Can you take on a new solenoid cartridge valve for us? It's for the firms who build clamping fixtures and small lifting gear on our manifold blocks. They need a two-port on/off valve that is shut without power and open with it. It must hold or pass oil in either direction: 315 bar, 25 l/min, no more than 15 bar lost when open, and a few drops a minute at most when shut. It should switch within 0.1 s and may stay powered for a whole shift. The supply is 24 V DC, can sag by 10%, and gives 1.5 A at most. When the power fails, a fitter must be able to open the valve with a plain rod and under 100 N.

The blocks exist already. The bore is 25 H8 to 55 mm deep, then 18 H8 to 66 mm, with short 20 degree lead-ins. Port A comes in at the bottom, port B from the side between 42 and 54 mm down. Four M6 holes sit at 32 x 46 mm around it. The foot gets 52 x 68 mm of block face. Stay within 100 mm of that face, within 75 mm of the bore's axis to any side, cable aside, and under 1.1 kg. The plug is EN 175301-803 form A, supplied with the valve, for 7 mm three-core cable. Machines get hosed down, so IP65. The oil is mineral, -10 to +70 C, filtered to 20 micrometres. A fitter should be able to change the electrical end on the machine with the pressure off.

We expect 2,000 a year. It's a mid-priced valve: sound, not fancy. We have the usual hydraulics shop with turning, milling, grinding, honing, welding and a test bench, and suppliers for castings, forgings, sheet metal, mouldings, heat treatment, coils, electronics and catalogue parts.

---

**Holding oil from either side**

I work at the full 315 bar and 25 l/min. A few drops a minute rules out a spool, which leaks along its clearance all the time. I need metal pressed on metal, so a poppet on a seat.

A seat of 6.1 mm passes the flow easily, but 315 bar on its 29.2 mm2 is 920 N. A solenoid that fits this foot gives some tens of newtons, so it can't lift the poppet directly. It opens a small pilot, and the oil does the rest.

The poppet is 9 mm across (63.6 mm2). Its seat land runs from 6.1 to 6.6 mm, about half that area. Port A pushes on the seat, port B on the ring around it, and each can lift the poppet once the room behind it is drained. Feeding that room from A alone would be simpler. But with B loaded and A at tank, B's pressure on the 29.4 mm2 ring would then lift the poppet against a 9 N spring. So a 2.5 mm shuttle ball inside the poppet picks the higher port and feeds the room through a 0.4 mm orifice. Shut, the oil presses the poppet home with over 900 N either way.

The drain has the same problem in reverse: it must go to the lower port. Two bought check valves, pressed into the nose, lead to A and B.

The pilot hole is 1.1 mm, so 315 bar holds its cone shut with 0.95 mm2 x 31.5 = 30 N. The spring adds 9 N. A 0.6 mm needle passes back through the hole and leaves 0.67 mm2 for oil, five times the orifice, so the room empties faster than it fills. The poppet then rises 2 mm and opens more than 22 mm2.

**Lifting the cone through 315 bar**

A dry solenoid would need a sealed push pin. On a 3 mm pin, 315 bar gives 223 N, far too much. I flood the armature's room instead and drain it to the lower port, so the pin is balanced and needs no seal. The price is a tube that holds full pressure.

The tube is 18.96 mm outside and 14 mm inside. Its front is 316L, so the flux must cross the working gap. Its rear is the neck of the steel cap, which leads flux into the armature. The joint is a laser weld through the whole wall: 4.85 kN over 128 mm2 is 38 MPa. The cap is S355, because free-cutting steel does not weld soundly. Housing, pole and armature are free-cutting 11SMnPb30, which turns well and carries flux.

The armature moves 0.9 mm. The first 0.5 is lash, so the cone can seat, and the last 0.4 lifts it. A 0.3 mm brass shim stops the armature and keeps it from sticking. Besides the shim, seven lengths set the lift, each held to 0.05 either way. Combined statistically that is 0.13 mm; the bare sum would be 0.35.

**A coil that stays on all shift**

The M6 heads reach to 18 mm from the axis. A 35 mm square housing reaches 17.5 and clears them. A 45 mm one would cover them and add about 0.37 kg, which breaks the mass limit. So the coil gets a 31 mm bore: 1190 turns of 0.315 mm wire, about 95 m and 21 ohms. That draws 27 W and 1.1 A.

I estimate 60 N of pull as the cone lifts, hot and at 10% undervoltage, against 39 N. But 27 W can't last. The housing shows about 0.0095 m2 to the air. At 12 W/m2K that means over 200 K of rise, less whatever the block takes away. A coil of 0.33 A would stay cool, yet at the 0.7 mm gap where the cone lifts it gives 27 N at best, even with perfect iron. So a small driver board gives full voltage for 0.2 s and then holds 0.33 A, which is 2.3 W and 4.2 A/mm2. It lies inside the bought connector base, so any form A plug fits.

The plug stands on the housing's side. On the end it would take the valve past 100 mm and block the hand override.

**The cartridge and its flange**

The block asks for a plain stepped cartridge. With both ports loaded, 315 bar on the 25 mm bore pushes it out with 15.5 kN, or 3.9 kN a bolt. The sleeve's shoulder bears on the flange, so its thread doesn't carry this. Across its middle the 9 mm flange bends to about 350 MPa: 7.7 kN x 15.7 mm over 351 mm3. Ordinary S355 would have no margin. I use 42CrMo4 bar, quenched and tempered as sold, which yields at 750 MPa, and the same steel for sleeve, nose, poppet and pilot seat.

The outer seals are FKM O-rings, with PTFE backup rings at the main seal and the tip. The solenoid plugs into the sleeve with a sealed spigot and is held by four M4 screws, so it comes off whole.

**Making it, 2,000 a year**

At this volume nothing in steel repays a forging or casting die. Flange and housing are milled from bar, with open bores and stock drill sizes. The round parts are turned, with thread reliefs and seal lead-ins. Nose, poppet and pilot seat are nitrided and ground or lapped where they seal; the pilot cone is hardened through and ground. Each needs grinding stock, and seat and guide are finished in one holding. Cap and tube are welded first and then bored and ground as one. A register on the tube's blank centres the weld and is bored away with its root. The override seal's small bore in the cap is finished before the weld, while a short tool still reaches it.

The bobbin is injection moulded in PBT-GF30, with 0.6 degrees of draft in its bore and a channel for the lead splices. The coil is potted in epoxy, which carries its heat into the housing. Shim and nameplate are laser cut. Seals, balls, check valves, screws, connector base, plug and cable are bought.

**Order of assembly**

Check valves go into the nose, then poppet, spring, cone and pilot seat from behind. The sleeve screws into the flange and the nose into the sleeve, clamping the pilot seat; a key of 8 in port A tightens both. The coil slides into the housing with its leads drawn out ahead, and is potted. The override pin's backup ring and O-ring go into the welded tube's cap, then pin, spring and bush. The tube enters the housing, followed by armature, shim and pole, which screws in and clamps the housing. The earth lead is screwed on, the leads are soldered to the board, and the base is fixed. The push pin drops in, the solenoid goes onto the flange, and outer seals and plug come last.

**Against the brief**

- Pressure: not shown yet. The tube's bore sees 107 MPa of hoop stress, against about 200 at yield, but the weld's 38 MPa leaves out the pole's preload, and the flange sees more than 350 MPa locally. That preload, the flange's peak stress and the fatigue of both are to be worked out before the pressure test.
- Flow and loss: about 10 bar at 25 l/min by estimate; to be tested. The poppet needs about 9 bar of difference to lift. Below that only pilot oil passes, so a very light load sinks slowly; whether the lifting gear allows that is to be asked of the buyer.
- Leakage: to be tested.
- Switching: 30 to 60 ms by estimate; to be tested.
- Supply: current met, 1.1 A at 24 V, and 1.3 A with the coil at -10 C, against 1.5 A. The pull at 10% sag is to be tested.
- Powered all shift: 2.3 W held; temperature to be tested, with the driver's settings. The board makes the plug's polarity matter.
- Hand opening: with one port at tank, 39 N at the cone and 25 N of override spring make 64 N, about 75 with drag. The lower port's pressure also pushes on the override pin's sealed end. At 4 mm each bar would add 1.3 N, which misses the target above about 19 bar and takes over 400 N with both ports at full pressure. So that end is 1.2 mm, too thin for a groove, and its seal lies in the cap. With both ports at full pressure, 1.13 mm2 x 31.5 is 36 N, and 34 N of springs and 11 N of drag bring it to about 81 N, the most it takes; to be tested. So small a seal needs its own test.
- Block and foot: met, 46 x 60 mm on 52 x 68, and 64.5 mm deep in 66. The upper two bolts sit behind the connector and need a ball-end key while the solenoid is on.
- Reach: met, 87 of 100 mm from the face and 64 of 75 mm from the axis.
- Mass: met, about 0.95 kg of 1.1.
- Plug and cable: met, form A with a gland for the 7 mm three-core cable.
- IP65 and the oil's temperature range: to be tested.
- Filtration: 20 micrometres is safe for the 400 micrometre orifice. The poppet has only 10 micrometres of play a side, so silting there is to be tested.
- Changing the electrical end: four screws, and the lash explained below lets the cone seat. The new lift isn't shown: the bare sum could leave 0.05 mm, and the pilot needs 0.25. The lengths must be held closer, or solenoid and cartridge each gauged.
- Cost: not costed.

Three weak spots remain. The nose's two 1.4 mm drains run between walls of 0.8 mm, since the 15 mm neck and the 9 mm bore leave no more; their stress at 315 bar must be calculated before release. The uncut PTFE ring must stretch about 6% to pass over the poppet, which needs a trial. And the lift relies on lengths averaging out, so each valve's switching and leakage are checked on the bench. But a solenoid changed on the machine escapes that check, and a pin that holds the cone off its seat could let a load drop. Nine lengths set the lash, and their bare sum of 0.45 mm could use up a lash of 0.4 mm. So the lash is 0.5 mm.

design.py (build123d, millimetres) builds the pieces and their assembly, and ends with product, the parts list, where each made piece names the folder of its shop programs. Part 1 of 2:

FILE: design.py
"""Flanged 2/2 solenoid seat valve: slip-in cartridge, two stages, normally closed, 24 V DC, 315 bar and 25 l/min either way.

A shuttle ball leads the higher of ports A (end) and B (side) through an orifice behind the poppet, which that pressure holds shut.
The solenoid opens a pilot cone, which drains this room through a check valve to the lower port, and the higher one lifts the poppet.
A board in the connector base gives the coil its full 27 W to pull in, and then holds it at a current that it bears for good.
"""

from math import cos, radians, sin, tan

from build123d import *


VOLTS, WATTS, BAR = 24, 27, 315
HOLD_AMPS = 0.33  # after 0.2 s at full power

# Fits, on the diameter
FIT = 0.04  # spigots and seal lands
RUN = 0.05  # pilot cone and override pin
LAP = 0.02  # poppet in its ground bore
EDGE = 0.3  # broken edges
LEAD_IN, SHORT_LEAD_IN = (0.5, 1.2), (0.3, 0.8)  # across and along, where a seal passes
DRILL_ANGLE, MOUTH_ANGLE = 118, 60  # of drill points, and of milled chamfers that lead a seal in
PITCH, THREAD_EDGE, RELIEF_W, RELIEF_DROP = 1, 0.6, 2, 1.5  # ISO 261 fine threads and their reliefs

# Seal sets: the bore that they seal, the O-ring's bore and its cord
SLEEVE_D, TIP_D, TUBE_BORE, POPPET_D = 25, 18, 14, 9
SLEEVE_RING, TIP_RING = (21.5, 2), (15, 1.8)
POLE_RING, PILOT_RING, POPPET_RING, OVERRIDE_RING, COLLAR_RING, YOKE_RING = (11.5, 1.5), (7, 1), (6.5, 1), (1.15, 1), (19, 1.5), (31, 1)
GLIDE_W, GLIDE_T = 1.5, 0.25  # the PTFE ring over the poppet's O-ring
SQUEEZE, BULGE, BACKUP_T, SCARF_GAP, SCARF_ANGLE = 0.2, 0.6, 1.2, 0.2, 30

# Flange, for four ISO 4762 M6 bolts; the upper two take a ball-end key, or a straight one with the solenoid off
FLANGE_W, FLANGE_H, FLANGE_T, FLANGE_EDGE = 46, 60, 9, 0.5
BOLT_PITCH, BOLT_HOLE, BOLT_CBORE, BOLT_CBORE_DEPTH = (32, 46), 6.6, 11, 4
AXIS_Z = FLANGE_H / 2

# Sleeve, from its shoulder on the flange
SLEEVE_L, SLEEVE_EDGE = 45, (1, 2)
CARTRIDGE_THREAD, SLEEVE_STUB = 20, 8.5  # M20x1 at both ends
OUTER_GROOVE_AT, MAIN_GROOVE_AT = 5.5, 31
WAIST_D, WAIST_AT, WAIST_W = 22, 12.5, 6
SLEEVE_SHOULDER, SLEEVE_THREAD_AT = 17, 37
SPANNER_D, SPANNER_AT, SPANNER_DEPTH = 3.5, 39, 1.5  # on the far side

# Nose, from its rear end
NOSE_L, NECK_D, NECK_AT, TIP_AT = 44.5, 15, 24.5, 36.5
CROSS_D, CROSS_AT, CROSS_N, CROSS_TURN = 5, 33, 4, 12
TIP_GROOVE_AT = 38
NOSE_GROOVE_AT, NOSE_THREAD_AT = 8, 18
SEAT_D, SEAT_LAND, SEAT_AT = 6.1, 0.25, 36.5  # half of the poppet's area, so that either port lifts it
KEY_FLATS, KEY_DEPTH, PORT_D, PORT_DEPTH = 8.1, 4, 8.2, 5  # for an ISO 2936 key of 8
DRAIN_D, DRAIN_R, DRAINS = 1.4, 6, {45: NOSE_L, 180: CROSS_AT}  # angle and depth, to A and to B
CHECK_D, CHECK_L, CHECK_R, CHECK_POCKET, CHECK_PRESS, CHECK_BORE, CHECK_BALL = 2.5, 6, 6.5, 6.8, 0.03, 1, 1.5

# Poppet, from its rear end, and the shuttle in it
STROKE = 2
POPPET_L, POPPET_SEAT, POPPET_NECK_D, POPPET_NECK_AT, POPPET_GROOVE_AT, SPRING_SUNK = 23, 22.5, 7.4, 12, 5.5, 4
ORIFICE_D, ORIFICE_L, ORIFICE_AT, FEED_D, OUTLET_D, OUTLET_R, OUTLET_END = 0.4, 2, 13.7, 1, 1.5, 1.9, 16.8
BALL_D, BALL_ROOM, BALL_SEAT_AT, BALL_SEAT_DEPTH = 2.5, 2.8, 15, 0.6
SHUTTLE_THREAD, SHUTTLE_PITCH, SHUTTLE_THREAD_L, SHUTTLE_TAPPED = 4, 0.5, 3.5, 4
SHUTTLE_L, SHUTTLE_NOSE_D, SHUTTLE_KEY, SHUTTLE_MOUTH = 5, 3.3, 2, 2.05

# Pilot seat, from its rear face; pilot cone, from its needle's tip; and the spring between cone and poppet
LIFT, LASH = 0.4, 0.5  # the push pin stands clear by the lash, so that the cone always seats: nine lengths can use up 0.45
TRAVEL = LIFT + LASH
LENGTH_BAND = 0.05  # plus or minus, on each length that sets the lift or the lash
PILOT_D, PILOT_WALL = 1.1, 1.2  # 315 bar holds the cone shut with 30 N
PILOT_FLANGE_D, PILOT_FLANGE_T, PILOT_SEAT_L, PILOT_BORE, PILOT_GROOVE_AT = 17.8, 3, 15, 5.4, 10.5
GALLERY_R, GALLERY_W, GALLERY_DEPTH = 6.7, 1.5, 0.8
NEEDLE_D, CONE_AT, CONE_D, CONE_GUIDE, CONE_L, VENT_D, VENT_AT = 0.6, 2, 3.5, (6, 10.8), 12.5, 1.2, 4.6
SPRING_D, SPRING_WIRE, SPRING_COILS, SPRING_FREE = 5, 0.6, 10, 17  # 9.3 N shut, 13 N open

# Housing, from its rear face
HOUSING_W, HOUSING_L = 35, 59
SCREW_D, SCREW_L, SCREW_PITCH, SCREW_HOLE = 4, 65, 28, 4.5
KNURL_N, KNURL_W = 30, 0.2
WASHER_D, WASHER_BORE, WASHER_T = 7, 4.1, 1.2  # DIN 7980, pressed flat
REAR_WALL, COIL_ROOM, YOKE_D, YOKE_DEPTH, TUBE_D, GLAND_DEPTH = 8, 31, 33, 5.2, 19, 2.3
GLAND_D = TUBE_D + 2 * COLLAR_RING[1] * (1 - SQUEEZE)
LEAD_HOLE, LEAD_HOLE_AT = 5, 12  # over the bobbin's lead channel
LABEL_L, LABEL_H, LABEL_T, LABEL_AT, LABEL_HOLE, LABEL_PITCH = 41, 16, 0.5, 31, 2, 35

# Rear cap, from its collar's seat
CAP_D, CAP_L, CAP_EDGE, CAP_BLEND, COLLAR_D, COLLAR_T, OVERRIDE_D = 30, 19, 1, 0.8, 32.2, 1.5, 4
POCKET_D, POCKET_DEPTH, SEAM_AT = 8, 10, 20.5

# Tube, from its seam on the rear cap
TUBE_L, TUBE_THREAD_AT, REGISTER_BORE, REGISTER_L, WELD_EDGE = 29, 19, 12, 1.5, 0.5

# Pole, from its tip
POLE_THREAD, POLE_THREAD_AT, POLE_CORE_AT, YOKE_AT, YOKE_T, POLE_L = 16, 12.5, 22, 25.8, 5, 38.5
POLE_GROOVES, YOKE_GROOVE_AT, POLE_HOLE, YOKE_PINS, YOKE_PIN_DEPTH = (3.5, 33.5), 28.2, 3.5, 25, 3

# Armature, from its rear end, and what moves with it
ARMATURE_D, ARMATURE_L, REAR_GAP = 13.6, 24, 1.9
GUIDE_W, GUIDE_T, GUIDE_SLOT, GUIDE_LAND, GUIDE_PLAY = 2.5, 0.5, 2.7, 1, 0.12
GUIDE_ROOT = TUBE_BORE - GUIDE_PLAY - 2 * GUIDE_T
OIL_HOLE, OIL_CIRCLE = 2.5, 7.6
PIN_D, PIN_EDGE = 3, 0.2
SHIM_D, SHIM_BORE, SHIM_T = 13.6, 10.5, 0.3

# Override pin, from its collar's seat, with its spring and guide bush
OVERRIDE_L, OVERRIDE_COLLAR_D, OVERRIDE_COLLAR_T, OVERRIDE_TIP_D = 7.5, 7.5, 1.5, 1.2  # 315 bar on the thin tip resists the hand with 36 N
OVERRIDE_TIP_BORE, OVERRIDE_GLAND_D, OVERRIDE_GLAND_L, ROD_HOLE_L = 1.25, 2.8, 4.2, 4  # in the cap; the O-ring stays in its gland even if the pin drags it along
OVERRIDE_SPRING_D, OVERRIDE_WIRE, OVERRIDE_COILS, OVERRIDE_FREE = 7.4, 0.8, 2.5, 9.5  # 20 N at rest, 25 N pushed in
BUSH_FLANGE_D, BUSH_FLANGE_T, BUSH_IN, BUSH_BORE, BUSH_PRESS = 9.5, 1, 2.5, 4.3, 0.04

# Coil, from its rear end
BOBBIN_L, BOBBIN_BORE, BOBBIN_HUB, BOBBIN_D, CHEEK_RIM, CHEEK_ROOT, BOBBIN_DRAFT = 45.5, 19.2, 21.4, 30.4, 1, 1.2, 0.6
GATE_FLAT, CHANNEL_END, WINDING_AT, WINDING_D, CHEEK_BLEND = 0.4, 3.5, 4.7, 29.6, 0.5
SLOT_W, SLOT_ROOT, SLOT_ANGLE, NOTCH_W, NOTCH_ROOT = 3.5, 22.5, 12, 5, 25
WIRE_D, TURNS = 0.315, 1190  # 0.35 over the enamel: 11 layers and a wrap of tape; 21 ohms cold
MAGNET_FORCE = 60  # as the cone lifts, hot and at 10% undervoltage; the holding current keeps 53 N on the shim

# Bought connector base, EN 175301-803 form A
PLUG_AT = 20.5  # from the housing's rear face
BASE_W, BASE_H, BASE_R, DRAFT = 28, 12, 4, 1
GASKET_W, GASKET_T = 28.6, 1.2
GASKET_FREE, FOOT_D, FOOT_HOLE = 1.5, 5.2, 5.4
BASE_WALL, BASE_DECK, BOSS_D, POST_D, POST_L = 2, 3, 8.4, 7.5, 7
M3, M3_HOLE, BASE_SCREW_L, BASE_PITCH, BASE_CBORE, BASE_CBORE_DEPTH = 3, 3.4, 12, 18, 6, 4.5
BASE_SCREWS = [(side * BASE_PITCH / 2, side * BASE_PITCH / 2) for side in (-1, 1)]
INSERT_D, INSERT_L, INSERT_HOLE_L, INSERT_FLATS, INSERT_HEAD = 4, 5, 6, 4.5, 2
BLADE_W, BLADE_T, BLADE_UP, BLADE_PITCH, BLADE_TIP = 6.3, 0.8, 11, 18, 1
BLADE_KEY, TAIL_W, TAIL_END = 1.8, 1, 9
EARTH_Y, EARTH_SCREW_L, RING_T = 8, 4, 0.8  # the earth screw and the ring terminal under it
EARTH_WASHER_D, EARTH_WASHER_BORE, EARTH_WASHER_T = 6, 3.2, 0.4  # DIN 6798 A, pressed flat; its teeth cut through the black oxide

# Driver board, on the blades' tails
BOARD_T, BOARD_PLAY, BOARD_R, TAIL_HOLE = 1, 0.5, 1, 1.4
WIRE_HOLE, WIRE_HOLES = 0.9, [(-7, -2.5), (-4.5, -2.5)]
EARTH_HOLE, EARTH_HOLE_AT = 1.2, (3, 4.5)

# Plug, from its lower rim
PLUG_W, PLUG_H, PLUG_R, PLUG_WALL = 27.5, 31.5, 3.5, 1.8
CROWN_H, CROWN_R, RECESS_R, RECESS_FLOOR = 5, 2, 4.5, 16.2  # the recesses' floors, from the plug's axis
RIB_OUT, RIB_W, RIB_EDGE, RIBS_AT = 0.4, 1.2, 0.15, (10.3, 13.2, 17.5, 20.4, 24.7)
SKIRT_W, SKIRT_INSIDE, SKIRT_DOWN, SKIRT_UP, PLUG_GASKET_T = 30, 27.7, 2, 1, 1.5
PLUG_GASKET_FREE = 1.8
ENTRY_D, ENTRY_Z, ENTRY_OUT = 20.5, 21.5, 25.5
PG11, NUT_FLATS, NUT_T, NUT_BORE, NUT_GAP, NUT_BLEND, NUT_TURN = 18.6, 17, 5, 12, 0.5, 0.8, -15
NUT_FLUTE_W, NUT_FLUTE_DEPTH, NUT_FACE_D = 4, 0.4, 19
CABLE_D, CABLE_OUT, CORE_D, CORE_CIRCLE = 7, 38, 2.4, 3
PLUG_SCREW_L, PLUG_SCREW_SUNK, PLUG_POST_D = 35, 2.5, 6.5
SEAL_WASHER_D, SEAL_WASHER_T = 5.8, 0.5
CARRIER_H, CONTACT_W, CONTACT_T, CONTACT_H, NUT_IN, GROMMET_L, GROMMET_GRIP, CABLE_IN = 12, 7.5, 3.5, 8, 6, 5, 0.5, 12
TERMINAL_AT, TERMINAL_SIZE, TERMINAL_BORE, TERMINAL_DEPTH = (3, -2.75), (6, 4), 2.2, 7  # from the fork's middle, for cores to 1.5 mm2
TERMINAL_SCREW_D, TERMINAL_SCREW_L, DRIVER_HOLE, FERRULE_D, FERRULE_L = 2.5, 3, 3, 1.8, 6

# Wiring: where it lies, and its free lengths
LEAD_AT, LEAD_R, SKEIN_D, TAPE_ANGLE = 2.4, 11.7, 0.7, 55  # in the bobbin's channel
EXIT_AT, EXIT_DEPTH = 3.3, 1  # in the resin of the lead hole, clear of its wall
COIL_LOOP, EARTH_LOOP = (-7.3, 7.2, 2, 3.2), (5.2, -5.2, 1.2, 5.2)  # x, y and z from under the base's middle, and radius
SPLICE_L, CHANNEL_L, COIL_LOOP_L, EARTH_LOOP_L = 6, 15, 29, 32  # the loops let the base lie on its side for soldering
CORE_LENGTHS = 24, 19, 30  # the earth core has most slack, so that it pulls out last

# Stations along x, from the joint of housing and flange
HOUSING_X = -HOUSING_L
PLUG_X = HOUSING_X + PLUG_AT
PILOT_SEAT_X = FLANGE_T + SLEEVE_SHOULDER
NOSE_X = PILOT_SEAT_X + PILOT_FLANGE_T
POPPET_X = NOSE_X + SEAT_AT - POPPET_SEAT
SHUTTLE_X = POPPET_X + POPPET_L - SHUTTLE_L
CONE_X = PILOT_SEAT_X + PILOT_WALL - CONE_AT
SPRING_X = CONE_X + CONE_GUIDE[1]
SPRING_L = POPPET_X + SPRING_SUNK - SPRING_X
POLE_X = -YOKE_DEPTH - YOKE_AT
SHIM_X = POLE_X - TRAVEL - SHIM_T
PIN_L = CONE_X - LASH - SHIM_X
ARMATURE_X = SHIM_X - ARMATURE_L
BUSH_X = ARMATURE_X - REAR_GAP
CAP_FLOOR = BUSH_X - HOUSING_X
OVERRIDE_X = BUSH_X - POCKET_DEPTH
OVERRIDE_SPRING_L = POCKET_DEPTH - OVERRIDE_COLLAR_T - BUSH_IN
BOBBIN_X = HOUSING_X + REAR_WALL
TOP_Z = AXIS_Z + HOUSING_W / 2
DECK_Z = TOP_Z + GASKET_T + BASE_H
BOARD_Z = DECK_Z - POST_L - BOARD_T
PLUG_Z = DECK_Z + PLUG_GASKET_T
GROMMET_AT = ENTRY_OUT - NUT_IN - GROMMET_L  # from the plug's axis

MATERIALS = {
    "Pilot cone": "bearing steel 100Cr6", "Guide bush": "phosphor bronze", "Bobbin": "PBT-GF30", "Winding": "copper winding", "Potting": "cast epoxy",
    "Rear cap": "structural steel S355", "Tube": "stainless steel 316L", "Driver board": "FR4",
    # Bar as sold, quenched and tempered (+QT): it yields at 750 MPa or more
    **dict.fromkeys(("Flange", "Sleeve", "Nose", "Poppet", "Shuttle seat", "Pilot seat"), "alloy steel 42CrMo4"),
    **dict.fromkeys(("Housing", "Pole", "Armature"), "free-cutting steel 11SMnPb30"),
    **dict.fromkeys(("Push pin", "Override pin"), "stainless steel 303"),
    **dict.fromkeys(("Spring", "Override spring"), "spring steel"),
    **dict.fromkeys(("Shim", "Nameplate"), "brass C260"),
}

UP = (Align.CENTER, Align.CENTER, Align.MIN)
BLADE_PLACES = [Rot(0, 0, a) * Pos(0, BLADE_PITCH / 2) for a in (90, -90, 0)]  # 1, 2, earth
CORE_PLACES = PolarLocations(CORE_CIRCLE / 2, 3, 120).locations  # likewise


def rod(d, z0, z1, mode=Mode.ADD):
    with Locations((0, 0, z0)):
        Cylinder(d / 2, z1 - z0, align=UP, mode=mode)


def bore(d, z0, z1):
    rod(d, z0, z1, Mode.SUBTRACT)


def threaded_bore(thread, z0, z1):
    """An inside thread with its entry chamfer and run-out, and the lead-in to the seal bore behind them."""
    minor, run_out = thread - PITCH, z0 - RELIEF_W
    bore(thread, z0, z1)
    countersink(thread + 2 * EDGE, z1)
    turned((0, z0), (minor, z0), (minor, run_out), (minor - 4 * LEAD_IN[0], run_out - 2 * LEAD_IN[1]), (0, run_out - 2 * LEAD_IN[1]), mode=Mode.SUBTRACT)


def turned(*corners, mode=Mode.ADD):
    """Revolves a half section, given as (diameter, z)."""
    with BuildSketch(Plane.XZ) as half:
        with BuildLine():
            Polyline([(d / 2, z) for d, z in corners], close=True)
        make_face()
    revolve(half.sketch, Axis.Z, mode=mode)


def groove(d, root, z, width):
    turned((root, z), (d + 1, z), (d + 1, z + width), (root, z + width), mode=Mode.SUBTRACT)


def drill_point(d, angle=DRILL_ANGLE):
    return d / 2 / tan(radians(angle / 2))


def countersink(d, mouth, angle=90):
    with Locations((0, 0, mouth - drill_point(d, angle))):
        Cone(0, d / 2, drill_point(d, angle), align=UP, mode=Mode.SUBTRACT)


def blind_hole(d, mouth, depth):
    bore(d, mouth - depth, mouth)
    countersink(d, mouth - depth, DRILL_ANGLE)


def hex_socket(flats, mouth, depth):
    with BuildSketch(Plane.XY.offset(mouth)) as s:
        RegularPolygon(flats / 2, 6, major_radius=False)
    extrude(s.sketch, -depth, mode=Mode.SUBTRACT)


def rim(part, d, z):
    return part.edges().filter_by(GeomType.CIRCLE).filter_by(lambda e: abs(2 * e.radius - d) < 1e-3 and abs(e.arc_center - Vector(0, 0, z)) < 1e-3)


def bevel(part, d, z, across=EDGE, along=None):
    """Chamfers the round edge of diameter d at z."""
    edge = rim(part, d, z)[0]
    face = next(f for f in part.faces().filter_by(Plane.XY) if edge in f.edges())
    chamfer(edge, across, along or across, reference=face)


def seal_root(d, ring):
    return max(round(d - 2 * ring[1] * (1 - SQUEEZE), 1), ring[0])


def seal_groove(d, ring, z, backups):
    """Land, root, start and width of the groove for an O-ring and its backup rings."""
    return d, seal_root(d, ring), z, ring[1] + BULGE + backups * BACKUP_T


def ball_rise(ball, seat):
    """How far a ball's centre stands over the edge that it seals on."""
    return (ball ** 2 - seat ** 2) ** 0.5 / 2


def relief(thread, shoulder_d, z):
    return shoulder_d, thread - RELIEF_DROP, z - RELIEF_W, RELIEF_W


SLEEVE_RELIEF = relief(CARTRIDGE_THREAD, SLEEVE_D, 0)
SLEEVE_GROOVES = [seal_groove(SLEEVE_D, SLEEVE_RING, MAIN_GROOVE_AT, 1), (SLEEVE_D, WAIST_D, WAIST_AT, WAIST_W), seal_groove(SLEEVE_D, SLEEVE_RING, OUTER_GROOVE_AT, 0)]
NOSE_GROOVE, TIP_GROOVE = (seal_groove(TIP_D, TIP_RING, z, 2) for z in (NOSE_GROOVE_AT, TIP_GROOVE_AT))
POLE_RELIEF = relief(POLE_THREAD, TUBE_D, POLE_CORE_AT)
POLE_TIP_GROOVE, POLE_SPIGOT_GROOVE = (seal_groove(TUBE_BORE, POLE_RING, z, 1) for z in POLE_GROOVES)
GUIDE_GROOVES = [(ARMATURE_D, GUIDE_ROOT, z, GUIDE_SLOT) for z in (ARMATURE_L - GUIDE_LAND - GUIDE_SLOT, GUIDE_LAND)]
POPPET_GROOVE = seal_groove(POPPET_D - 2 * GLIDE_T, POPPET_RING, POPPET_GROOVE_AT, 0)
PILOT_GROOVE = seal_groove(POPPET_D, PILOT_RING, PILOT_GROOVE_AT, 1)
YOKE_GROOVE = seal_groove(YOKE_D, YOKE_RING, YOKE_GROOVE_AT, 0)
CHECKS = [Rot(0, 0, angle) * Pos(CHECK_R, 0) for angle in DRAINS]
BALL_X = POPPET_X + BALL_SEAT_AT + ball_rise(BALL_D, FEED_D)
BALL_TRAVEL = SHUTTLE_X - ball_rise(BALL_D, FEED_D) - BALL_X


# ---- Cartridge

def make_flange():
    with BuildPart() as p:
        Box(FLANGE_W, FLANGE_H, FLANGE_T, align=UP)
        chamfer(p.edges().filter_by(Axis.Z), FLANGE_EDGE)
        chamfer(p.faces().filter_by(Plane.XY).edges(), FLANGE_EDGE)
        Hole(CARTRIDGE_THREAD / 2)
        countersink(CARTRIDGE_THREAD + 2 * EDGE, FLANGE_T)
        with Locations(Rot(180, 0, 0)):
            countersink(CARTRIDGE_THREAD + 2 * EDGE, 0)
            with GridLocations(SCREW_PITCH, SCREW_PITCH, 2, 2):
                CounterSinkHole(SCREW_D / 2, SCREW_D / 2 + EDGE, counter_sink_angle=90)
            with GridLocations(*BOLT_PITCH, 2, 2):
                CounterBoreHole(BOLT_HOLE / 2, BOLT_CBORE / 2, BOLT_CBORE_DEPTH)
                countersink(BOLT_CBORE + 2 * EDGE, 0)
    return p.part


def make_sleeve():
    """Goes into the 25 H8 step of the manifold's cavity."""
    with BuildPart() as p:
        rod(CARTRIDGE_THREAD, -SLEEVE_STUB, 0)
        rod(SLEEVE_D - FIT, 0, SLEEVE_L)
        bore(TUBE_BORE, -SLEEVE_STUB, SLEEVE_SHOULDER)
        bore(TIP_D, SLEEVE_SHOULDER, SLEEVE_L)
        threaded_bore(CARTRIDGE_THREAD, SLEEVE_THREAD_AT, SLEEVE_L)
        for sizes in (SLEEVE_RELIEF, *SLEEVE_GROOVES):
            groove(*sizes)
        bevel(p, CARTRIDGE_THREAD, -SLEEVE_STUB, THREAD_EDGE)
        bevel(p, SLEEVE_D - FIT, SLEEVE_L, *SLEEVE_EDGE)
        bevel(p, TUBE_BORE, -SLEEVE_STUB, *LEAD_IN)
        with BuildSketch(Plane.YZ.offset(SLEEVE_D / 2)), Locations((0, SPANNER_AT)):
            Circle(SPANNER_D / 2)
        extrude(amount=-SPANNER_DEPTH, mode=Mode.SUBTRACT)
    return p.part


def make_nose(stock=0):
    """The tip goes into the cavity's 18 H8 step. A key in port A tightens nose and sleeve together, to 30 N m. stock: left for grinding."""
    land, guide = TIP_D - FIT + stock, POPPET_D - stock
    with BuildPart() as p:
        rod(land, 0, NOSE_THREAD_AT)
        rod(CARTRIDGE_THREAD, NOSE_THREAD_AT, NECK_AT)
        rod(NECK_D, NECK_AT, TIP_AT)
        rod(land, TIP_AT, NOSE_L)
        bore(guide, 0, SEAT_AT)
        bore(SEAT_D, SEAT_AT, NOSE_L)
        blind_hole(PORT_D, NOSE_L, PORT_DEPTH)  # port A
        groove(*NOSE_GROOVE)
        groove(*TIP_GROOVE)
        bevel(p, CARTRIDGE_THREAD, NOSE_THREAD_AT, THREAD_EDGE)
        bevel(p, guide, 0, *SHORT_LEAD_IN)
        bevel(p, SEAT_D, SEAT_AT, SEAT_LAND - stock / 2)
        for z in (0, NOSE_L):
            bevel(p, land, z)
        hex_socket(KEY_FLATS, NOSE_L, KEY_DEPTH)
        with Locations((0, 0, CROSS_AT)), PolarLocations(0, CROSS_N):  # port B
            Cylinder(CROSS_D / 2, NECK_D, rotation=(0, 90, 0), align=UP, mode=Mode.SUBTRACT)
        with Locations(*CHECKS), Locations(Rot(180, 0, 0)):
            blind_hole(CHECK_D, 0, CHECK_POCKET)
        for angle, depth in DRAINS.items():
            with PolarLocations(DRAIN_R, 1, angle):
                bore(DRAIN_D, 0, depth)
    return p.part


def make_poppet(stock=0):
    """A 90 degree cone. Its glide ring drags with about 2 N, so the spring shuts it without any flow; 315 bar at either port adds 950 N.
    stock: left for grinding."""
    land, tip = POPPET_D - LAP + stock, SEAT_D + 2 * (SEAT_LAND + POPPET_SEAT - POPPET_L) + stock
    with BuildPart() as p:
        rod(land, 0, POPPET_NECK_AT)
        rod(POPPET_NECK_D, POPPET_NECK_AT, POPPET_L)
        groove(*POPPET_GROOVE)
        bevel(p, POPPET_NECK_D, POPPET_L, (POPPET_NECK_D - tip) / 2)
        for z in (0, POPPET_NECK_AT):
            bevel(p, land, z)
        bore(PILOT_BORE, 0, SPRING_SUNK)
        bore(SHUTTLE_THREAD, POPPET_L - SHUTTLE_TAPPED, POPPET_L)
        bore(SHUTTLE_THREAD - SHUTTLE_PITCH, POPPET_L - SHUTTLE_L, POPPET_L)
        bore(BALL_ROOM, BALL_SEAT_AT, POPPET_L)
        blind_hole(FEED_D, POPPET_L, POPPET_L - ORIFICE_AT + ORIFICE_D)
        with Locations(Pos(0, 0, ORIFICE_AT) * Rot(0, 90, 0)):  # from port B to the ball's rear seat
            blind_hole(OUTLET_D, POPPET_D / 2, (POPPET_D - FEED_D) / 2 - ORIFICE_L)
            bore(ORIFICE_D, 0, POPPET_D / 2)
        with Locations(Pos(-OUTLET_R, 0) * Rot(180, 0, 0)):  # from beside the ball to the spring's room
            blind_hole(OUTLET_D, 0, OUTLET_END)
    return p.part


def make_shuttle_seat():
    """The ball's front seat, and the orifice from port A. Its nose seals on the step in the poppet."""
    thread_at = SHUTTLE_L - SHUTTLE_THREAD_L
    with BuildPart() as p:
        turned((0, 0), (SHUTTLE_NOSE_D, 0), (SHUTTLE_NOSE_D, thread_at - EDGE), (SHUTTLE_THREAD, thread_at), (SHUTTLE_THREAD, SHUTTLE_L), (0, SHUTTLE_L))
        bore(FEED_D, 0, BALL_SEAT_DEPTH)
        bore(ORIFICE_D, 0, SHUTTLE_L)
        bore(SHUTTLE_MOUTH, BALL_SEAT_DEPTH + ORIFICE_L, SHUTTLE_L)
        hex_socket(SHUTTLE_KEY, SHUTTLE_L, SHUTTLE_KEY)
    return p.part


def make_pilot_seat(stock=0):
    """Clamped between nose and sleeve; its end is the poppet's stop. The gallery leads the pilot oil to both check valves, and its rims keep them in.
    stock: left for grinding."""
    spigot = POPPET_D - FIT + stock
    with BuildPart() as p:
        rod(PILOT_FLANGE_D, 0, PILOT_FLANGE_T)
        rod(spigot, PILOT_FLANGE_T, PILOT_SEAT_L)
        bore(PILOT_BORE - stock, PILOT_WALL + stock / 2, PILOT_SEAT_L)
        bore(PILOT_D, 0, PILOT_SEAT_L)
        groove(*PILOT_GROOVE)
        bevel(p, spigot, PILOT_SEAT_L)
        bevel(p, PILOT_FLANGE_D, 0)
        with BuildSketch(Plane.XY.offset(PILOT_FLANGE_T)):
            Circle(GALLERY_R + GALLERY_W / 2)
            Circle(GALLERY_R - GALLERY_W / 2, mode=Mode.SUBTRACT)
        extrude(amount=-GALLERY_DEPTH, mode=Mode.SUBTRACT)
        with PolarLocations(GALLERY_R, 2):
            Hole(VENT_D / 2)
    return p.part


def make_pilot_cone(stock=0):
    """A 90 degree cone, whose needle reaches back through the seat to the push pin. The oil passes through its guide. stock: left for grinding."""
    needle, guide, apex = NEEDLE_D + stock, PILOT_BORE - RUN + stock, CONE_AT - (PILOT_D + stock) / 2
    with BuildPart() as p:
        turned((0, 0), (needle, 0), (needle, apex + needle / 2), (CONE_D, apex + CONE_D / 2), (CONE_D, CONE_L), (0, CONE_L))
        rod(guide, *CONE_GUIDE)
        bevel(p, guide, CONE_GUIDE[0])
        bevel(p, CONE_D, CONE_L)
        blind_hole(OUTLET_D, CONE_L, CONE_L - VENT_AT + OUTLET_D / 2)
        with Locations((0, 0, VENT_AT)):
            Cylinder(VENT_D / 2, PILOT_BORE, rotation=(0, 90, 0), mode=Mode.SUBTRACT)
    return p.part


def make_ring(d, hole, length):
    with BuildPart() as p:
        rod(d, 0, length)
        Hole(hole / 2)
    return p.part


def make_spring():
    return make_ring(SPRING_D, SPRING_D - 2 * SPRING_WIRE, SPRING_L)


# ---- Solenoid

def make_housing():
    """Carries the return flux. Its y is up."""
    top = Plane((0, HOUSING_W / 2, PLUG_AT), x_dir=(0, 0, 1), z_dir=(0, 1, 0))
    with BuildPart() as p:
        Box(HOUSING_W, HOUSING_W, HOUSING_L, align=UP)
        chamfer(p.faces().filter_by(Plane.XY).edges(), EDGE)
        bore(TUBE_D, 0, REAR_WALL)
        bore(COIL_ROOM, REAR_WALL, HOUSING_L)
        bore(YOKE_D, HOUSING_L - YOKE_DEPTH, HOUSING_L)
        bore(GLAND_D, 0, GLAND_DEPTH)
        for d, z in ((GLAND_D, 0), (YOKE_D, HOUSING_L)):
            bevel(p, d, z, EDGE, drill_point(2 * EDGE, MOUTH_ANGLE))
        with GridLocations(SCREW_PITCH, SCREW_PITCH, 2, 2):
            Hole(SCREW_HOLE / 2)
        with Locations(top):
            with Locations((LEAD_HOLE_AT - PLUG_AT, 0)):
                CounterSinkHole(LEAD_HOLE / 2, LEAD_HOLE / 2 + EDGE, HOUSING_W / 2, 90)
            with Locations(*BASE_SCREWS, (0, EARTH_Y)):
                bore(M3, -HOUSING_W / 2, 0)
    return p.part


def make_rear_cap(stock=0):
    """Its neck is the magnetic half of the pressure tube, and leads the flux into the armature. stock: left for grinding after welding."""
    pocket_floor = CAP_FLOOR - POCKET_DEPTH
    with BuildPart() as p:
        rod(CAP_D, -CAP_L, -COLLAR_T)
        rod(COLLAR_D, -COLLAR_T, 0)
        rod(TUBE_D - FIT + stock, 0, SEAM_AT)
        bore(TUBE_BORE - stock, CAP_FLOOR, SEAM_AT)
        bore(POCKET_D, pocket_floor, CAP_FLOOR)
        bore(OVERRIDE_TIP_BORE, -CAP_L, pocket_floor)
        bore(OVERRIDE_GLAND_D, pocket_floor - OVERRIDE_GLAND_L, pocket_floor)
        bore(OVERRIDE_D, -CAP_L, ROD_HOLE_L - CAP_L)  # for the fitter's rod
        bevel(p, OVERRIDE_GLAND_D, pocket_floor, *SHORT_LEAD_IN)
        fillet(rim(p, CAP_D, -COLLAR_T), CAP_BLEND)
        bevel(p, CAP_D, -CAP_L, CAP_EDGE)
        bevel(p, TUBE_D - FIT + stock, SEAM_AT, WELD_EDGE)
    return p.part


def make_tube(stock=0):
    """Non-magnetic, so that the flux crosses the working gap. The pole screws in, M16x1, at 15 N m.
    It yields at 700 bar and bursts at 1500. stock: left for grinding after welding.
    The blank's register centres it in the cap's bore and backs the weld; it is then bored away, and the weld's root with it."""
    outside = TUBE_D - FIT + stock
    with BuildPart() as p:
        rod(outside, 0, TUBE_L)
        rod(TUBE_BORE - FIT - stock, -REGISTER_L, 0)
        bore(REGISTER_BORE if stock else TUBE_BORE, -REGISTER_L, TUBE_L)
        threaded_bore(POLE_THREAD, TUBE_THREAD_AT, TUBE_L)
        bevel(p, outside, 0, WELD_EDGE)
        bevel(p, outside, TUBE_L, *SHORT_LEAD_IN)
    return p.part


def make_pole():
    """Its yoke disc shuts the housing, and its spigot plugs into the sleeve."""
    with BuildPart() as p:
        rod(TUBE_BORE - FIT, 0, POLE_L)
        rod(POLE_THREAD, POLE_THREAD_AT, POLE_CORE_AT)
        rod(TUBE_D - 2 * RUN, POLE_CORE_AT, YOKE_AT)
        rod(YOKE_D - 2 * RUN, YOKE_AT, YOKE_AT + YOKE_T)
        bore(POLE_HOLE, 0, POLE_L)
        for sizes in (POLE_TIP_GROOVE, POLE_RELIEF, YOKE_GROOVE, POLE_SPIGOT_GROOVE):
            groove(*sizes)
        bevel(p, POLE_THREAD, POLE_THREAD_AT, THREAD_EDGE)
        for z in (0, POLE_L):
            bevel(p, TUBE_BORE - FIT, z)
        with PolarLocations(YOKE_PINS / 2, 2):  # for a face spanner
            blind_hole(SPANNER_D, YOKE_AT + YOKE_T, YOKE_PIN_DEPTH)
    return p.part


def make_armature():
    with BuildPart() as p:
        rod(ARMATURE_D, 0, ARMATURE_L)
        chamfer(p.edges().filter_by(GeomType.CIRCLE), EDGE / 2)
        for sizes in GUIDE_GROOVES:
            groove(*sizes)
        with PolarLocations(OIL_CIRCLE / 2, 2):
            Hole(OIL_HOLE / 2)
    return p.part


def make_push_pin():
    """Lies loose in the pole. One length suits all valves: the pilot works with any lift from 0.25 to 0.55."""
    with BuildPart() as p:
        rod(PIN_D, 0, PIN_L)
        chamfer(p.edges().filter_by(GeomType.CIRCLE), PIN_EDGE)
    return p.part


def make_shim():
    """Keeps the flat faces of armature and pole apart by its whole thickness. The tube centres it."""
    return make_ring(SHIM_D, SHIM_BORE, SHIM_T)


def make_override_pin():
    """Its inner end is the armature's rear stop. Only the lower port's pressure reaches it. Its thin tip runs through the seal in the cap."""
    d, end = OVERRIDE_D - RUN, POCKET_DEPTH + REAR_GAP
    with BuildPart() as p:
        rod(OVERRIDE_TIP_D, -OVERRIDE_L, 0)
        rod(OVERRIDE_COLLAR_D, 0, OVERRIDE_COLLAR_T)
        rod(d, 0, end)
        bevel(p, OVERRIDE_TIP_D, -OVERRIDE_L)
        bevel(p, d, end)
    return p.part


def make_override_spring():
    return make_ring(OVERRIDE_SPRING_D, OVERRIDE_SPRING_D - 2 * OVERRIDE_WIRE, OVERRIDE_SPRING_L)


def make_guide_bush():
    """Pressed into the tube's floor; it seats the override spring."""
    with BuildPart() as p:
        rod(BUSH_FLANGE_D, 0, BUSH_FLANGE_T)
        rod(POCKET_D + BUSH_PRESS, -BUSH_IN, 0)
        Hole(BUSH_BORE / 2)
        bevel(p, POCKET_D + BUSH_PRESS, -BUSH_IN)
    return p.part


def blend_hub(part):
    fillet([edge for z in (CHEEK_ROOT, CHANNEL_END, WINDING_AT, BOBBIN_L - CHEEK_ROOT) for edge in rim(part, BOBBIN_HUB, z)], CHEEK_BLEND)


def slots(width, root, *angles):
    """Flared slots that run out from the diameter root."""
    with BuildSketch(mode=Mode.PRIVATE) as s, Locations(*[Rot(0, 0, angle) * Pos(root / 2, 0) for angle in angles]):
        Trapezoid(width, BOBBIN_D / 4, 90 + SLOT_ANGLE / 2, rotation=-90, align=(Align.CENTER, Align.MIN))
    return s.sketch


def make_bobbin():
    """The wire's ends pass through the partition's slots into a channel, where they are soldered to the leads.
    The leads run ahead through the rear cheek's notch while the coil slides into the housing."""
    mouth, lean = BOBBIN_BORE + BOBBIN_L * tan(radians(BOBBIN_DRAFT)), (CHEEK_ROOT - CHEEK_RIM) / 2
    with BuildPart() as p:
        turned((mouth, 0), (BOBBIN_D, 0), (BOBBIN_D, CHEEK_RIM), (BOBBIN_HUB, CHEEK_ROOT), (BOBBIN_HUB, BOBBIN_L / 2), (BOBBIN_BORE, BOBBIN_L / 2))
        mirror(about=Plane.XY.offset(BOBBIN_L / 2))
        turned((BOBBIN_HUB, CHANNEL_END), (BOBBIN_D, CHANNEL_END + lean), (BOBBIN_D, WINDING_AT - lean), (BOBBIN_HUB, WINDING_AT))
        blend_hub(p)
        extrude(Pos(0, 0, CHANNEL_END) * slots(SLOT_W, SLOT_ROOT, 0, 180), WINDING_AT - CHANNEL_END, mode=Mode.SUBTRACT)
        extrude(slots(NOTCH_W, NOTCH_ROOT, 90), CHEEK_ROOT, mode=Mode.SUBTRACT)
        split(bisect_by=Plane.XZ.offset(GATE_FLAT - BOBBIN_D / 2))
    return p.part


def wire_ends(mode=Mode.ADD):
    """The winding's start and finish, skeined, from the partition's slots to the splices."""
    with PolarLocations(LEAD_R, 2):
        rod(SKEIN_D, LEAD_AT - SKEIN_D, WINDING_AT, mode)


def make_winding():
    with BuildPart() as p:
        rod(WINDING_D, WINDING_AT, BOBBIN_L - CHEEK_ROOT)
        Hole(BOBBIN_HUB / 2)
        blend_hub(p)
        wire_ends()
    return p.part


def make_potting():
    """Seals winding and splices, holds the leads clear of their hole's wall, and takes the heat into the housing."""
    with BuildPart() as p:  # without the leads' room and the resin in the bobbin's slots
        add(make_ring(COIL_ROOM, BOBBIN_D, BOBBIN_L - CHEEK_RIM))  # poured up to the front cheek
        for hole, z0, z1 in ((BOBBIN_HUB, CHEEK_ROOT, CHANNEL_END), (WINDING_D, WINDING_AT, BOBBIN_L - CHEEK_ROOT)):
            turned((hole, z0), (BOBBIN_D, z0), (BOBBIN_D, z1), (hole, z1))
        blend_hub(p)
        wire_ends(Mode.SUBTRACT)
        with BuildSketch(Plane.ZX.offset(HOUSING_W / 2 - EDGE)), Locations((LEAD_HOLE_AT - REAR_WALL, 0)):
            Circle(LEAD_HOLE / 2)
        extrude(until=Until.NEXT, dir=(0, -1, 0))
    return p.part


def make_nameplate():
    with BuildPart() as p:
        Box(LABEL_L, LABEL_H, LABEL_T, align=UP)
        with GridLocations(LABEL_PITCH, 0, 2, 1):
            Hole(LABEL_HOLE / 2)
    return p.part


def base_room(play=0):
    """The outline inside the connector base, between its two corner bosses."""
    width, corner = BASE_W - 2 * (BASE_WALL + play), (BASE_PITCH + BOSS_D) / 2
    with BuildSketch(mode=Mode.PRIVATE) as s:
        Rectangle(width, width)
        with Locations((corner, corner), (-corner, -corner)):
            RectangleRounded(2 * (BOSS_D + play), 2 * (BOSS_D + play), BOSS_D / 2 + play, mode=Mode.SUBTRACT)
    return s.sketch


def make_driver_board():
    """Lies against the base's post, with its parts toward the deck."""
    outline = base_room(BOARD_PLAY)
    with BuildPart() as p:
        extrude(outline, BOARD_T)
        fillet(p.edges().filter_by(Axis.Z).filter_by(lambda e: e.center().length > BASE_W / 2 - BASE_WALL), BOARD_R)
        with Locations(*BLADE_PLACES):
            Hole(TAIL_HOLE / 2)
        with Locations(*WIRE_HOLES):
            Hole(WIRE_HOLE / 2)
        with Locations(EARTH_HOLE_AT):
            Hole(EARTH_HOLE / 2)
    return p.part


# ---- Bought connector base, with its blades, centre nut and gasket

def make_blade():
    """Flat; y = 0 lies in the base's deck. The melt keys through the hole, and the tail is soldered in the board."""
    with BuildPart() as p:
        with BuildSketch() as s:
            with Locations((0, (BLADE_UP - BASE_DECK) / 2)):
                Rectangle(BLADE_W, BLADE_UP + BASE_DECK)
            chamfer(s.vertices().group_by(Axis.Y)[-1], BLADE_TIP)
            Rectangle(TAIL_W, TAIL_END, align=(Align.CENTER, Align.MAX))
            with Locations((0, -BASE_DECK / 2)):
                Circle(BLADE_KEY / 2, mode=Mode.SUBTRACT)
        extrude(amount=BLADE_T)
    return p.part


BLADES_IN_BASE = [place * Pos(0, BLADE_T / 2, BASE_H) * Rot(90, 0, 0) for place in BLADE_PLACES]


def make_connector_base():
    ceiling, screw_seat = BASE_H - BASE_DECK, BASE_H - BASE_CBORE_DEPTH
    with BuildPart() as p:
        with BuildSketch():
            RectangleRounded(BASE_W, BASE_W, BASE_R)
        extrude(amount=BASE_H, taper=DRAFT)
        extrude(base_room(), ceiling, taper=DRAFT, mode=Mode.SUBTRACT)
        with BuildSketch(Plane.XY.offset(ceiling)):
            Circle(POST_D / 2)
        extrude(amount=BASE_DECK - POST_L, taper=DRAFT)
        bore(INSERT_D, BASE_H - INSERT_HOLE_L, BASE_H)
        hex_socket(INSERT_FLATS, BASE_H - INSERT_L + INSERT_HEAD, INSERT_HEAD)
        with BuildSketch(Plane.XY.offset(screw_seat)), Locations(*BASE_SCREWS):
            Circle(BASE_CBORE / 2)
        extrude(amount=BASE_CBORE_DEPTH, taper=-DRAFT, mode=Mode.SUBTRACT)
        with Locations(*BASE_SCREWS):
            rod(FOOT_D, -GASKET_T, 0)  # the feet bear on the housing and set the gasket's squeeze
            Hole(M3_HOLE / 2)
        with Locations(*BLADES_IN_BASE):
            add(BLADE, mode=Mode.SUBTRACT)
    return p.part


BLADE = make_blade()


def make_base_gasket():
    """The leads' slack lies in its window, whose edge keeps it from under the base's wall."""
    with BuildPart() as p:
        with BuildSketch():
            RectangleRounded(GASKET_W, GASKET_W, BASE_R)
            add(base_room(), mode=Mode.SUBTRACT)
            with Locations(*BASE_SCREWS):
                Circle(FOOT_HOLE / 2, mode=Mode.SUBTRACT)
        extrude(amount=GASKET_FREE)
    return p.part


# ---- Bought plug, EN 175301-803 form A with a Pg11 gland

def block(width, z0, z1, mode=Mode.ADD):
    """A rounded square that runs parallel to the plug's outline."""
    with BuildSketch(Plane.XY.offset(z0)) as s:
        RectangleRounded(width, width, PLUG_R + (width - PLUG_W) / 2)
    extrude(s.sketch, z1 - z0, mode=mode)


def recessed(width, z0, z1, mode=Mode.ADD):
    """A square with hollow corners that runs parallel to the plug's outline under the crown."""
    with BuildSketch(Plane.XY.offset(z0)) as s:
        Rectangle(width, width)
        with PolarLocations(RECESS_FLOOR + RECESS_R, 4, 45):
            Circle(RECESS_R + (PLUG_W - width) / 2, mode=Mode.SUBTRACT)
    extrude(s.sketch, z1 - z0, mode=mode)


def make_plug_shell():
    """Five grip ribs run round it, and the crown stands out over the recessed corners."""
    entry = Plane((0, -ENTRY_OUT, ENTRY_Z), x_dir=(1, 0, 0), z_dir=(0, 1, 0))
    with BuildPart() as rib:
        recessed(PLUG_W + 2 * RIB_OUT, 0, RIB_W)
        chamfer(rib.faces().filter_by(Plane.XY).edges(), RIB_EDGE)
    with BuildPart() as p:
        recessed(PLUG_W, 0, PLUG_H - CROWN_H)
        with Locations(*[(0, 0, z) for z in RIBS_AT]):
            add(rib.part)
        block(PLUG_W, PLUG_H - CROWN_H, PLUG_H)
        fillet(p.edges().group_by(Axis.Z)[-1], CROWN_R)
        with Locations(entry):
            Cylinder(ENTRY_D / 2, ENTRY_OUT - PLUG_W / 2 + PLUG_WALL, align=UP)
        recessed(PLUG_W - 2 * PLUG_WALL, 0, PLUG_H - PLUG_WALL, Mode.SUBTRACT)
        with Locations(entry):
            Cylinder(PG11 / 2, NUT_IN + GROMMET_L, align=UP, mode=Mode.SUBTRACT)
            Cylinder(NUT_BORE / 2, ENTRY_OUT, align=UP, mode=Mode.SUBTRACT)
        rod(BOSS_D, PLUG_H - CROWN_H, PLUG_H)
        rod(PLUG_POST_D, CARRIER_H, PLUG_H)
        with Locations((0, 0, PLUG_H)):
            CounterBoreHole(M3_HOLE / 2, BASE_CBORE / 2, PLUG_SCREW_SUNK)
    return p.part


def contact_outline():
    """The fork round the blade, and the pillar terminal beside it."""
    with BuildSketch(mode=Mode.PRIVATE) as s:
        Rectangle(CONTACT_W, CONTACT_T)
        with Locations(TERMINAL_AT):
            Rectangle(*TERMINAL_SIZE)
    return s.sketch


TERMINAL_SCREW = Pos(*TERMINAL_AT, CONTACT_H - FERRULE_L / 2) * Rot(0, 90, 0)  # from the ferrule's axis outward


def make_plug_carrier():
    """Comes out of the shell for wiring; a screwdriver reaches the terminals through its sides."""
    pockets = [place * contact_outline() for place in BLADE_PLACES]
    with BuildPart() as p:
        recessed(PLUG_W - 2 * PLUG_WALL, 0, CARRIER_H)
        Hole(M3_HOLE / 2)
        for pocket in pockets:
            extrude(pocket, CARRIER_H, mode=Mode.SUBTRACT)
        with Locations(*BLADE_PLACES), Locations(TERMINAL_SCREW):
            bore(DRIVER_HOLE, 0, PLUG_W / 2)
    return p.part


def make_plug_contact():
    with BuildPart() as p:  # the fork as a block
        extrude(contact_outline(), CONTACT_H)
        Box(BLADE_W + EDGE, BLADE_T, CONTACT_H, align=UP, mode=Mode.SUBTRACT)
        with Locations(TERMINAL_AT):
            bore(TERMINAL_BORE, CONTACT_H - TERMINAL_DEPTH, CONTACT_H)
        with Locations(TERMINAL_SCREW):
            bore(TERMINAL_SCREW_D, 0, CONTACT_W)
    return p.part


def make_terminal_screw():
    with BuildPart() as p:  # ISO 4766
        rod(TERMINAL_SCREW_D, 0, TERMINAL_SCREW_L)
        bevel(p, TERMINAL_SCREW_D, 0)
        with Locations((0, 0, TERMINAL_SCREW_L)):
            Box(2 * TERMINAL_SCREW_D, 0.4, 1.6, mode=Mode.SUBTRACT)
    return p.part


def make_plug_gasket():
    with BuildPart() as p:
        block(SKIRT_W, -SKIRT_DOWN, PLUG_GASKET_T + SKIRT_UP)
        block(SKIRT_INSIDE, -SKIRT_DOWN, 0, Mode.SUBTRACT)
        recessed(PLUG_W, PLUG_GASKET_FREE, PLUG_GASKET_T + SKIRT_UP, Mode.SUBTRACT)
        Hole(INSERT_D / 2)
        with Locations(*BLADE_PLACES):
            Box(CONTACT_W, 2 * BLADE_T, PLUG_GASKET_FREE, align=UP, mode=Mode.SUBTRACT)
    return p.part

def make_gland_nut():
    with BuildPart() as p:
        with BuildSketch(Plane.XY.offset(NUT_GAP)):
            RegularPolygon(NUT_FLATS / 2, 6, major_radius=False)
            with PolarLocations(NUT_FLATS / 2, 6, 30):
                Rectangle(2 * NUT_FLUTE_DEPTH, NUT_FLUTE_W, mode=Mode.SUBTRACT)
        extrude(amount=NUT_T)
        turned((0, 0), (NUT_FACE_D + 2 * (NUT_GAP + NUT_T), 0), (NUT_FACE_D, NUT_GAP + NUT_T), (0, NUT_GAP + NUT_T), mode=Mode.INTERSECT)
        rod(NUT_FLATS - 1, 0, NUT_GAP)
        rod(PG11, -NUT_IN, 0)
        Hole(NUT_BORE / 2)
        fillet(rim(p, NUT_BORE, NUT_GAP + NUT_T), NUT_BLEND)
    return p.part


def make_cable():
    """The jacket, which the gland grips. Its three cores belong to the wiring."""
    with BuildPart() as p:
        rod(CABLE_D, CABLE_IN, CABLE_OUT)
        with Locations(*CORE_PLACES):
            bore(CORE_D, CABLE_IN, CABLE_OUT)
    return p.part


def make_plug_screw():
    with BuildPart() as p:  # ISO 1207 M3
        rod(M3, -PLUG_SCREW_L, 0)
        rod(5.5, 0, 2)
        with Locations((0, 0, 1.1)):
            Box(6, 0.8, 1, align=UP, mode=Mode.SUBTRACT)
    return p.part


# ---- Standard parts

def make_cap_screw(d, length, knurled=False):
    head, key = {3: (5.5, 2.5), 4: (7, 3)}[d]  # ISO 4762
    with BuildPart() as p:
        rod(d, -length, 0)
        rod(head, 0, d)
        bevel(p, head, d, d / 10)
        bevel(p, d, -length, d / 10)
        hex_socket(key, d, 0.55 * d)
        if knurled:
            with PolarLocations(head / 2, KNURL_N):
                Box(KNURL_W, KNURL_W, d, rotation=(0, 0, 45), align=UP, mode=Mode.SUBTRACT)
    return p.part


def make_o_ring(hole, cord):
    with BuildPart() as p:
        Torus((hole + cord) / 2, cord / 2)
    return p.part


def make_split_ring(d, hole, length):
    with BuildPart() as p:
        add(make_ring(d, hole, length))
        with Locations((0, -d / 2, length / 2)):  # the scarf cut
            Box(d, d, SCARF_GAP, rotation=(0, SCARF_ANGLE, 0), mode=Mode.SUBTRACT)
    return p.part


def make_backup_ring(d, ring):
    return make_split_ring(d, seal_root(d, ring), BACKUP_T)


def make_ball(d):
    with BuildPart() as p:
        Sphere(d / 2)
    return p.part


def make_check_valve():
    """Passes oil along z. The ball's centre lies in its middle."""
    with BuildPart() as p:  # without its spring
        add(make_ring(CHECK_D + CHECK_PRESS, CHECK_BORE, CHECK_L))
        bore(CHECK_BALL + EDGE, CHECK_L / 2 - ball_rise(CHECK_BALL, CHECK_BORE), (CHECK_L + CHECK_BALL + EDGE) / 2)
        with Locations((0, 0, CHECK_L / 2)):  # the way past the lifted ball
            Box(CHECK_BALL, CHECK_BORE / 2, CHECK_L / 2, align=UP, mode=Mode.SUBTRACT)
    return p.part


def make_centre_nut():
    """Moulded into the base, which locks round its hexagon head."""
    with BuildPart() as p:
        rod(INSERT_D, -INSERT_L, 0)
        with BuildSketch(Plane.XY.offset(-INSERT_L)):
            RegularPolygon(INSERT_FLATS / 2, 6, major_radius=False)
        extrude(amount=INSERT_HEAD)
        Hole(M3 / 2)
    return p.part


def make_earth_screw():
    with BuildPart() as p:  # ISO 7045 M3
        rod(M3, -EARTH_SCREW_L, 0)
        rod(5.6, 0, 2.4)
        fillet(rim(p, 5.6, 2.4), 1)
        with Locations((0, 0, 2.4)), PolarLocations(0, 2, angular_range=180):
            Box(3, 0.7, 3, mode=Mode.SUBTRACT)
    return p.part


def at(x):
    """On the valve's axis: the piece's z runs toward the nose, its y is up."""
    return Plane((x, 0, AXIS_Z), x_dir=(0, 1, 0), z_dir=(1, 0, 0)).location


def ring_at(x, ring, backups=0):
    """An O-ring in the groove that starts at x, behind so many backup rings."""
    return at(x + backups * BACKUP_T + (ring[1] + BULGE) / 2)


if __name__ == "__main__":
    sleeve_ring, tip_ring, pole_ring = (make_o_ring(*ring) for ring in (SLEEVE_RING, TIP_RING, POLE_RING))
    tip_backup, pole_backup = make_backup_ring(TIP_D, TIP_RING), make_backup_ring(TUBE_BORE, POLE_RING)
    check_valve, check_ball = make_check_valve(), make_ball(CHECK_BALL)
    guide_ring, contact, terminal_screw = make_split_ring(TUBE_BORE - GUIDE_PLAY, GUIDE_ROOT, GUIDE_W), make_plug_contact(), make_terminal_screw()
    screw, base_screw = make_cap_screw(SCREW_D, SCREW_L, knurled=True), make_cap_screw(M3, BASE_SCREW_L)
    washer = make_split_ring(WASHER_D, WASHER_BORE, WASHER_T)
    corners = GridLocations(SCREW_PITCH, SCREW_PITCH, 2, 2).locations
    base, plug = Location((PLUG_X, 0, TOP_Z + GASKET_T)), Location((PLUG_X, 0, PLUG_Z))
    cable = plug * Location((0, 0, ENTRY_Z), (90, 0, 0))
    plug_screw_seat = plug * Pos(0, 0, PLUG_H - PLUG_SCREW_SUNK)
    nose = at(NOSE_X) * Rot(0, 0, CROSS_TURN)

    assembly = Compound(children=[
        at(0) * make_flange(),  # Flange-1
        at(FLANGE_T) * make_sleeve(),  # Sleeve-1
        nose * make_nose(),  # Nose-1
        *[nose * place * check_valve for place in CHECKS],  # Check valve
        *[nose * place * Pos(0, 0, CHECK_L / 2) * check_ball for place in CHECKS],  # Check ball
        at(POPPET_X) * make_poppet(),  # Poppet-1
        ring_at(POPPET_X + POPPET_GROOVE_AT, POPPET_RING) * make_o_ring(*POPPET_RING),  # Poppet O-ring-1
        ring_at(POPPET_X + POPPET_GROOVE_AT - GLIDE_W / 2, POPPET_RING) * make_ring(POPPET_D, POPPET_D - 2 * GLIDE_T, GLIDE_W),  # Poppet glide ring-1
        at(BALL_X) * make_ball(BALL_D),  # Shuttle ball-1
        at(SHUTTLE_X) * make_shuttle_seat(),  # Shuttle seat-1
        at(SPRING_X) * make_spring(),  # Spring-1
        at(CONE_X) * make_pilot_cone(),  # Pilot cone-1
        at(PILOT_SEAT_X) * make_pilot_seat(),  # Pilot seat-1
        ring_at(PILOT_SEAT_X + PILOT_GROOVE_AT, PILOT_RING, 1) * make_o_ring(*PILOT_RING),  # Pilot O-ring-1
        at(PILOT_SEAT_X + PILOT_GROOVE_AT) * make_backup_ring(POPPET_D, PILOT_RING),  # Pilot backup ring-1
        ring_at(FLANGE_T + OUTER_GROOVE_AT, SLEEVE_RING) * sleeve_ring,  # Sleeve O-ring-1
        ring_at(FLANGE_T + MAIN_GROOVE_AT, SLEEVE_RING, 1) * sleeve_ring,  # Sleeve O-ring-2
        at(FLANGE_T + MAIN_GROOVE_AT) * make_backup_ring(SLEEVE_D, SLEEVE_RING),  # Sleeve backup ring-1
        *[ring_at(NOSE_X + z, TIP_RING, 1) * tip_ring for z in (NOSE_GROOVE_AT, TIP_GROOVE_AT)],  # Nose O-ring
        *[at(NOSE_X + z + side) * tip_backup for _, _, z, width in (NOSE_GROOVE, TIP_GROOVE) for side in (0, width - BACKUP_T)],  # Nose backup ring
        at(HOUSING_X) * make_housing(),  # Housing-1
        at(HOUSING_X) * make_rear_cap(),  # Rear cap-1
        at(HOUSING_X + SEAM_AT) * make_tube(),  # Tube-1
        at(HOUSING_X + GLAND_DEPTH / 2) * make_o_ring(*COLLAR_RING),  # Collar O-ring-1
        at(POLE_X) * make_pole(),  # Pole-1
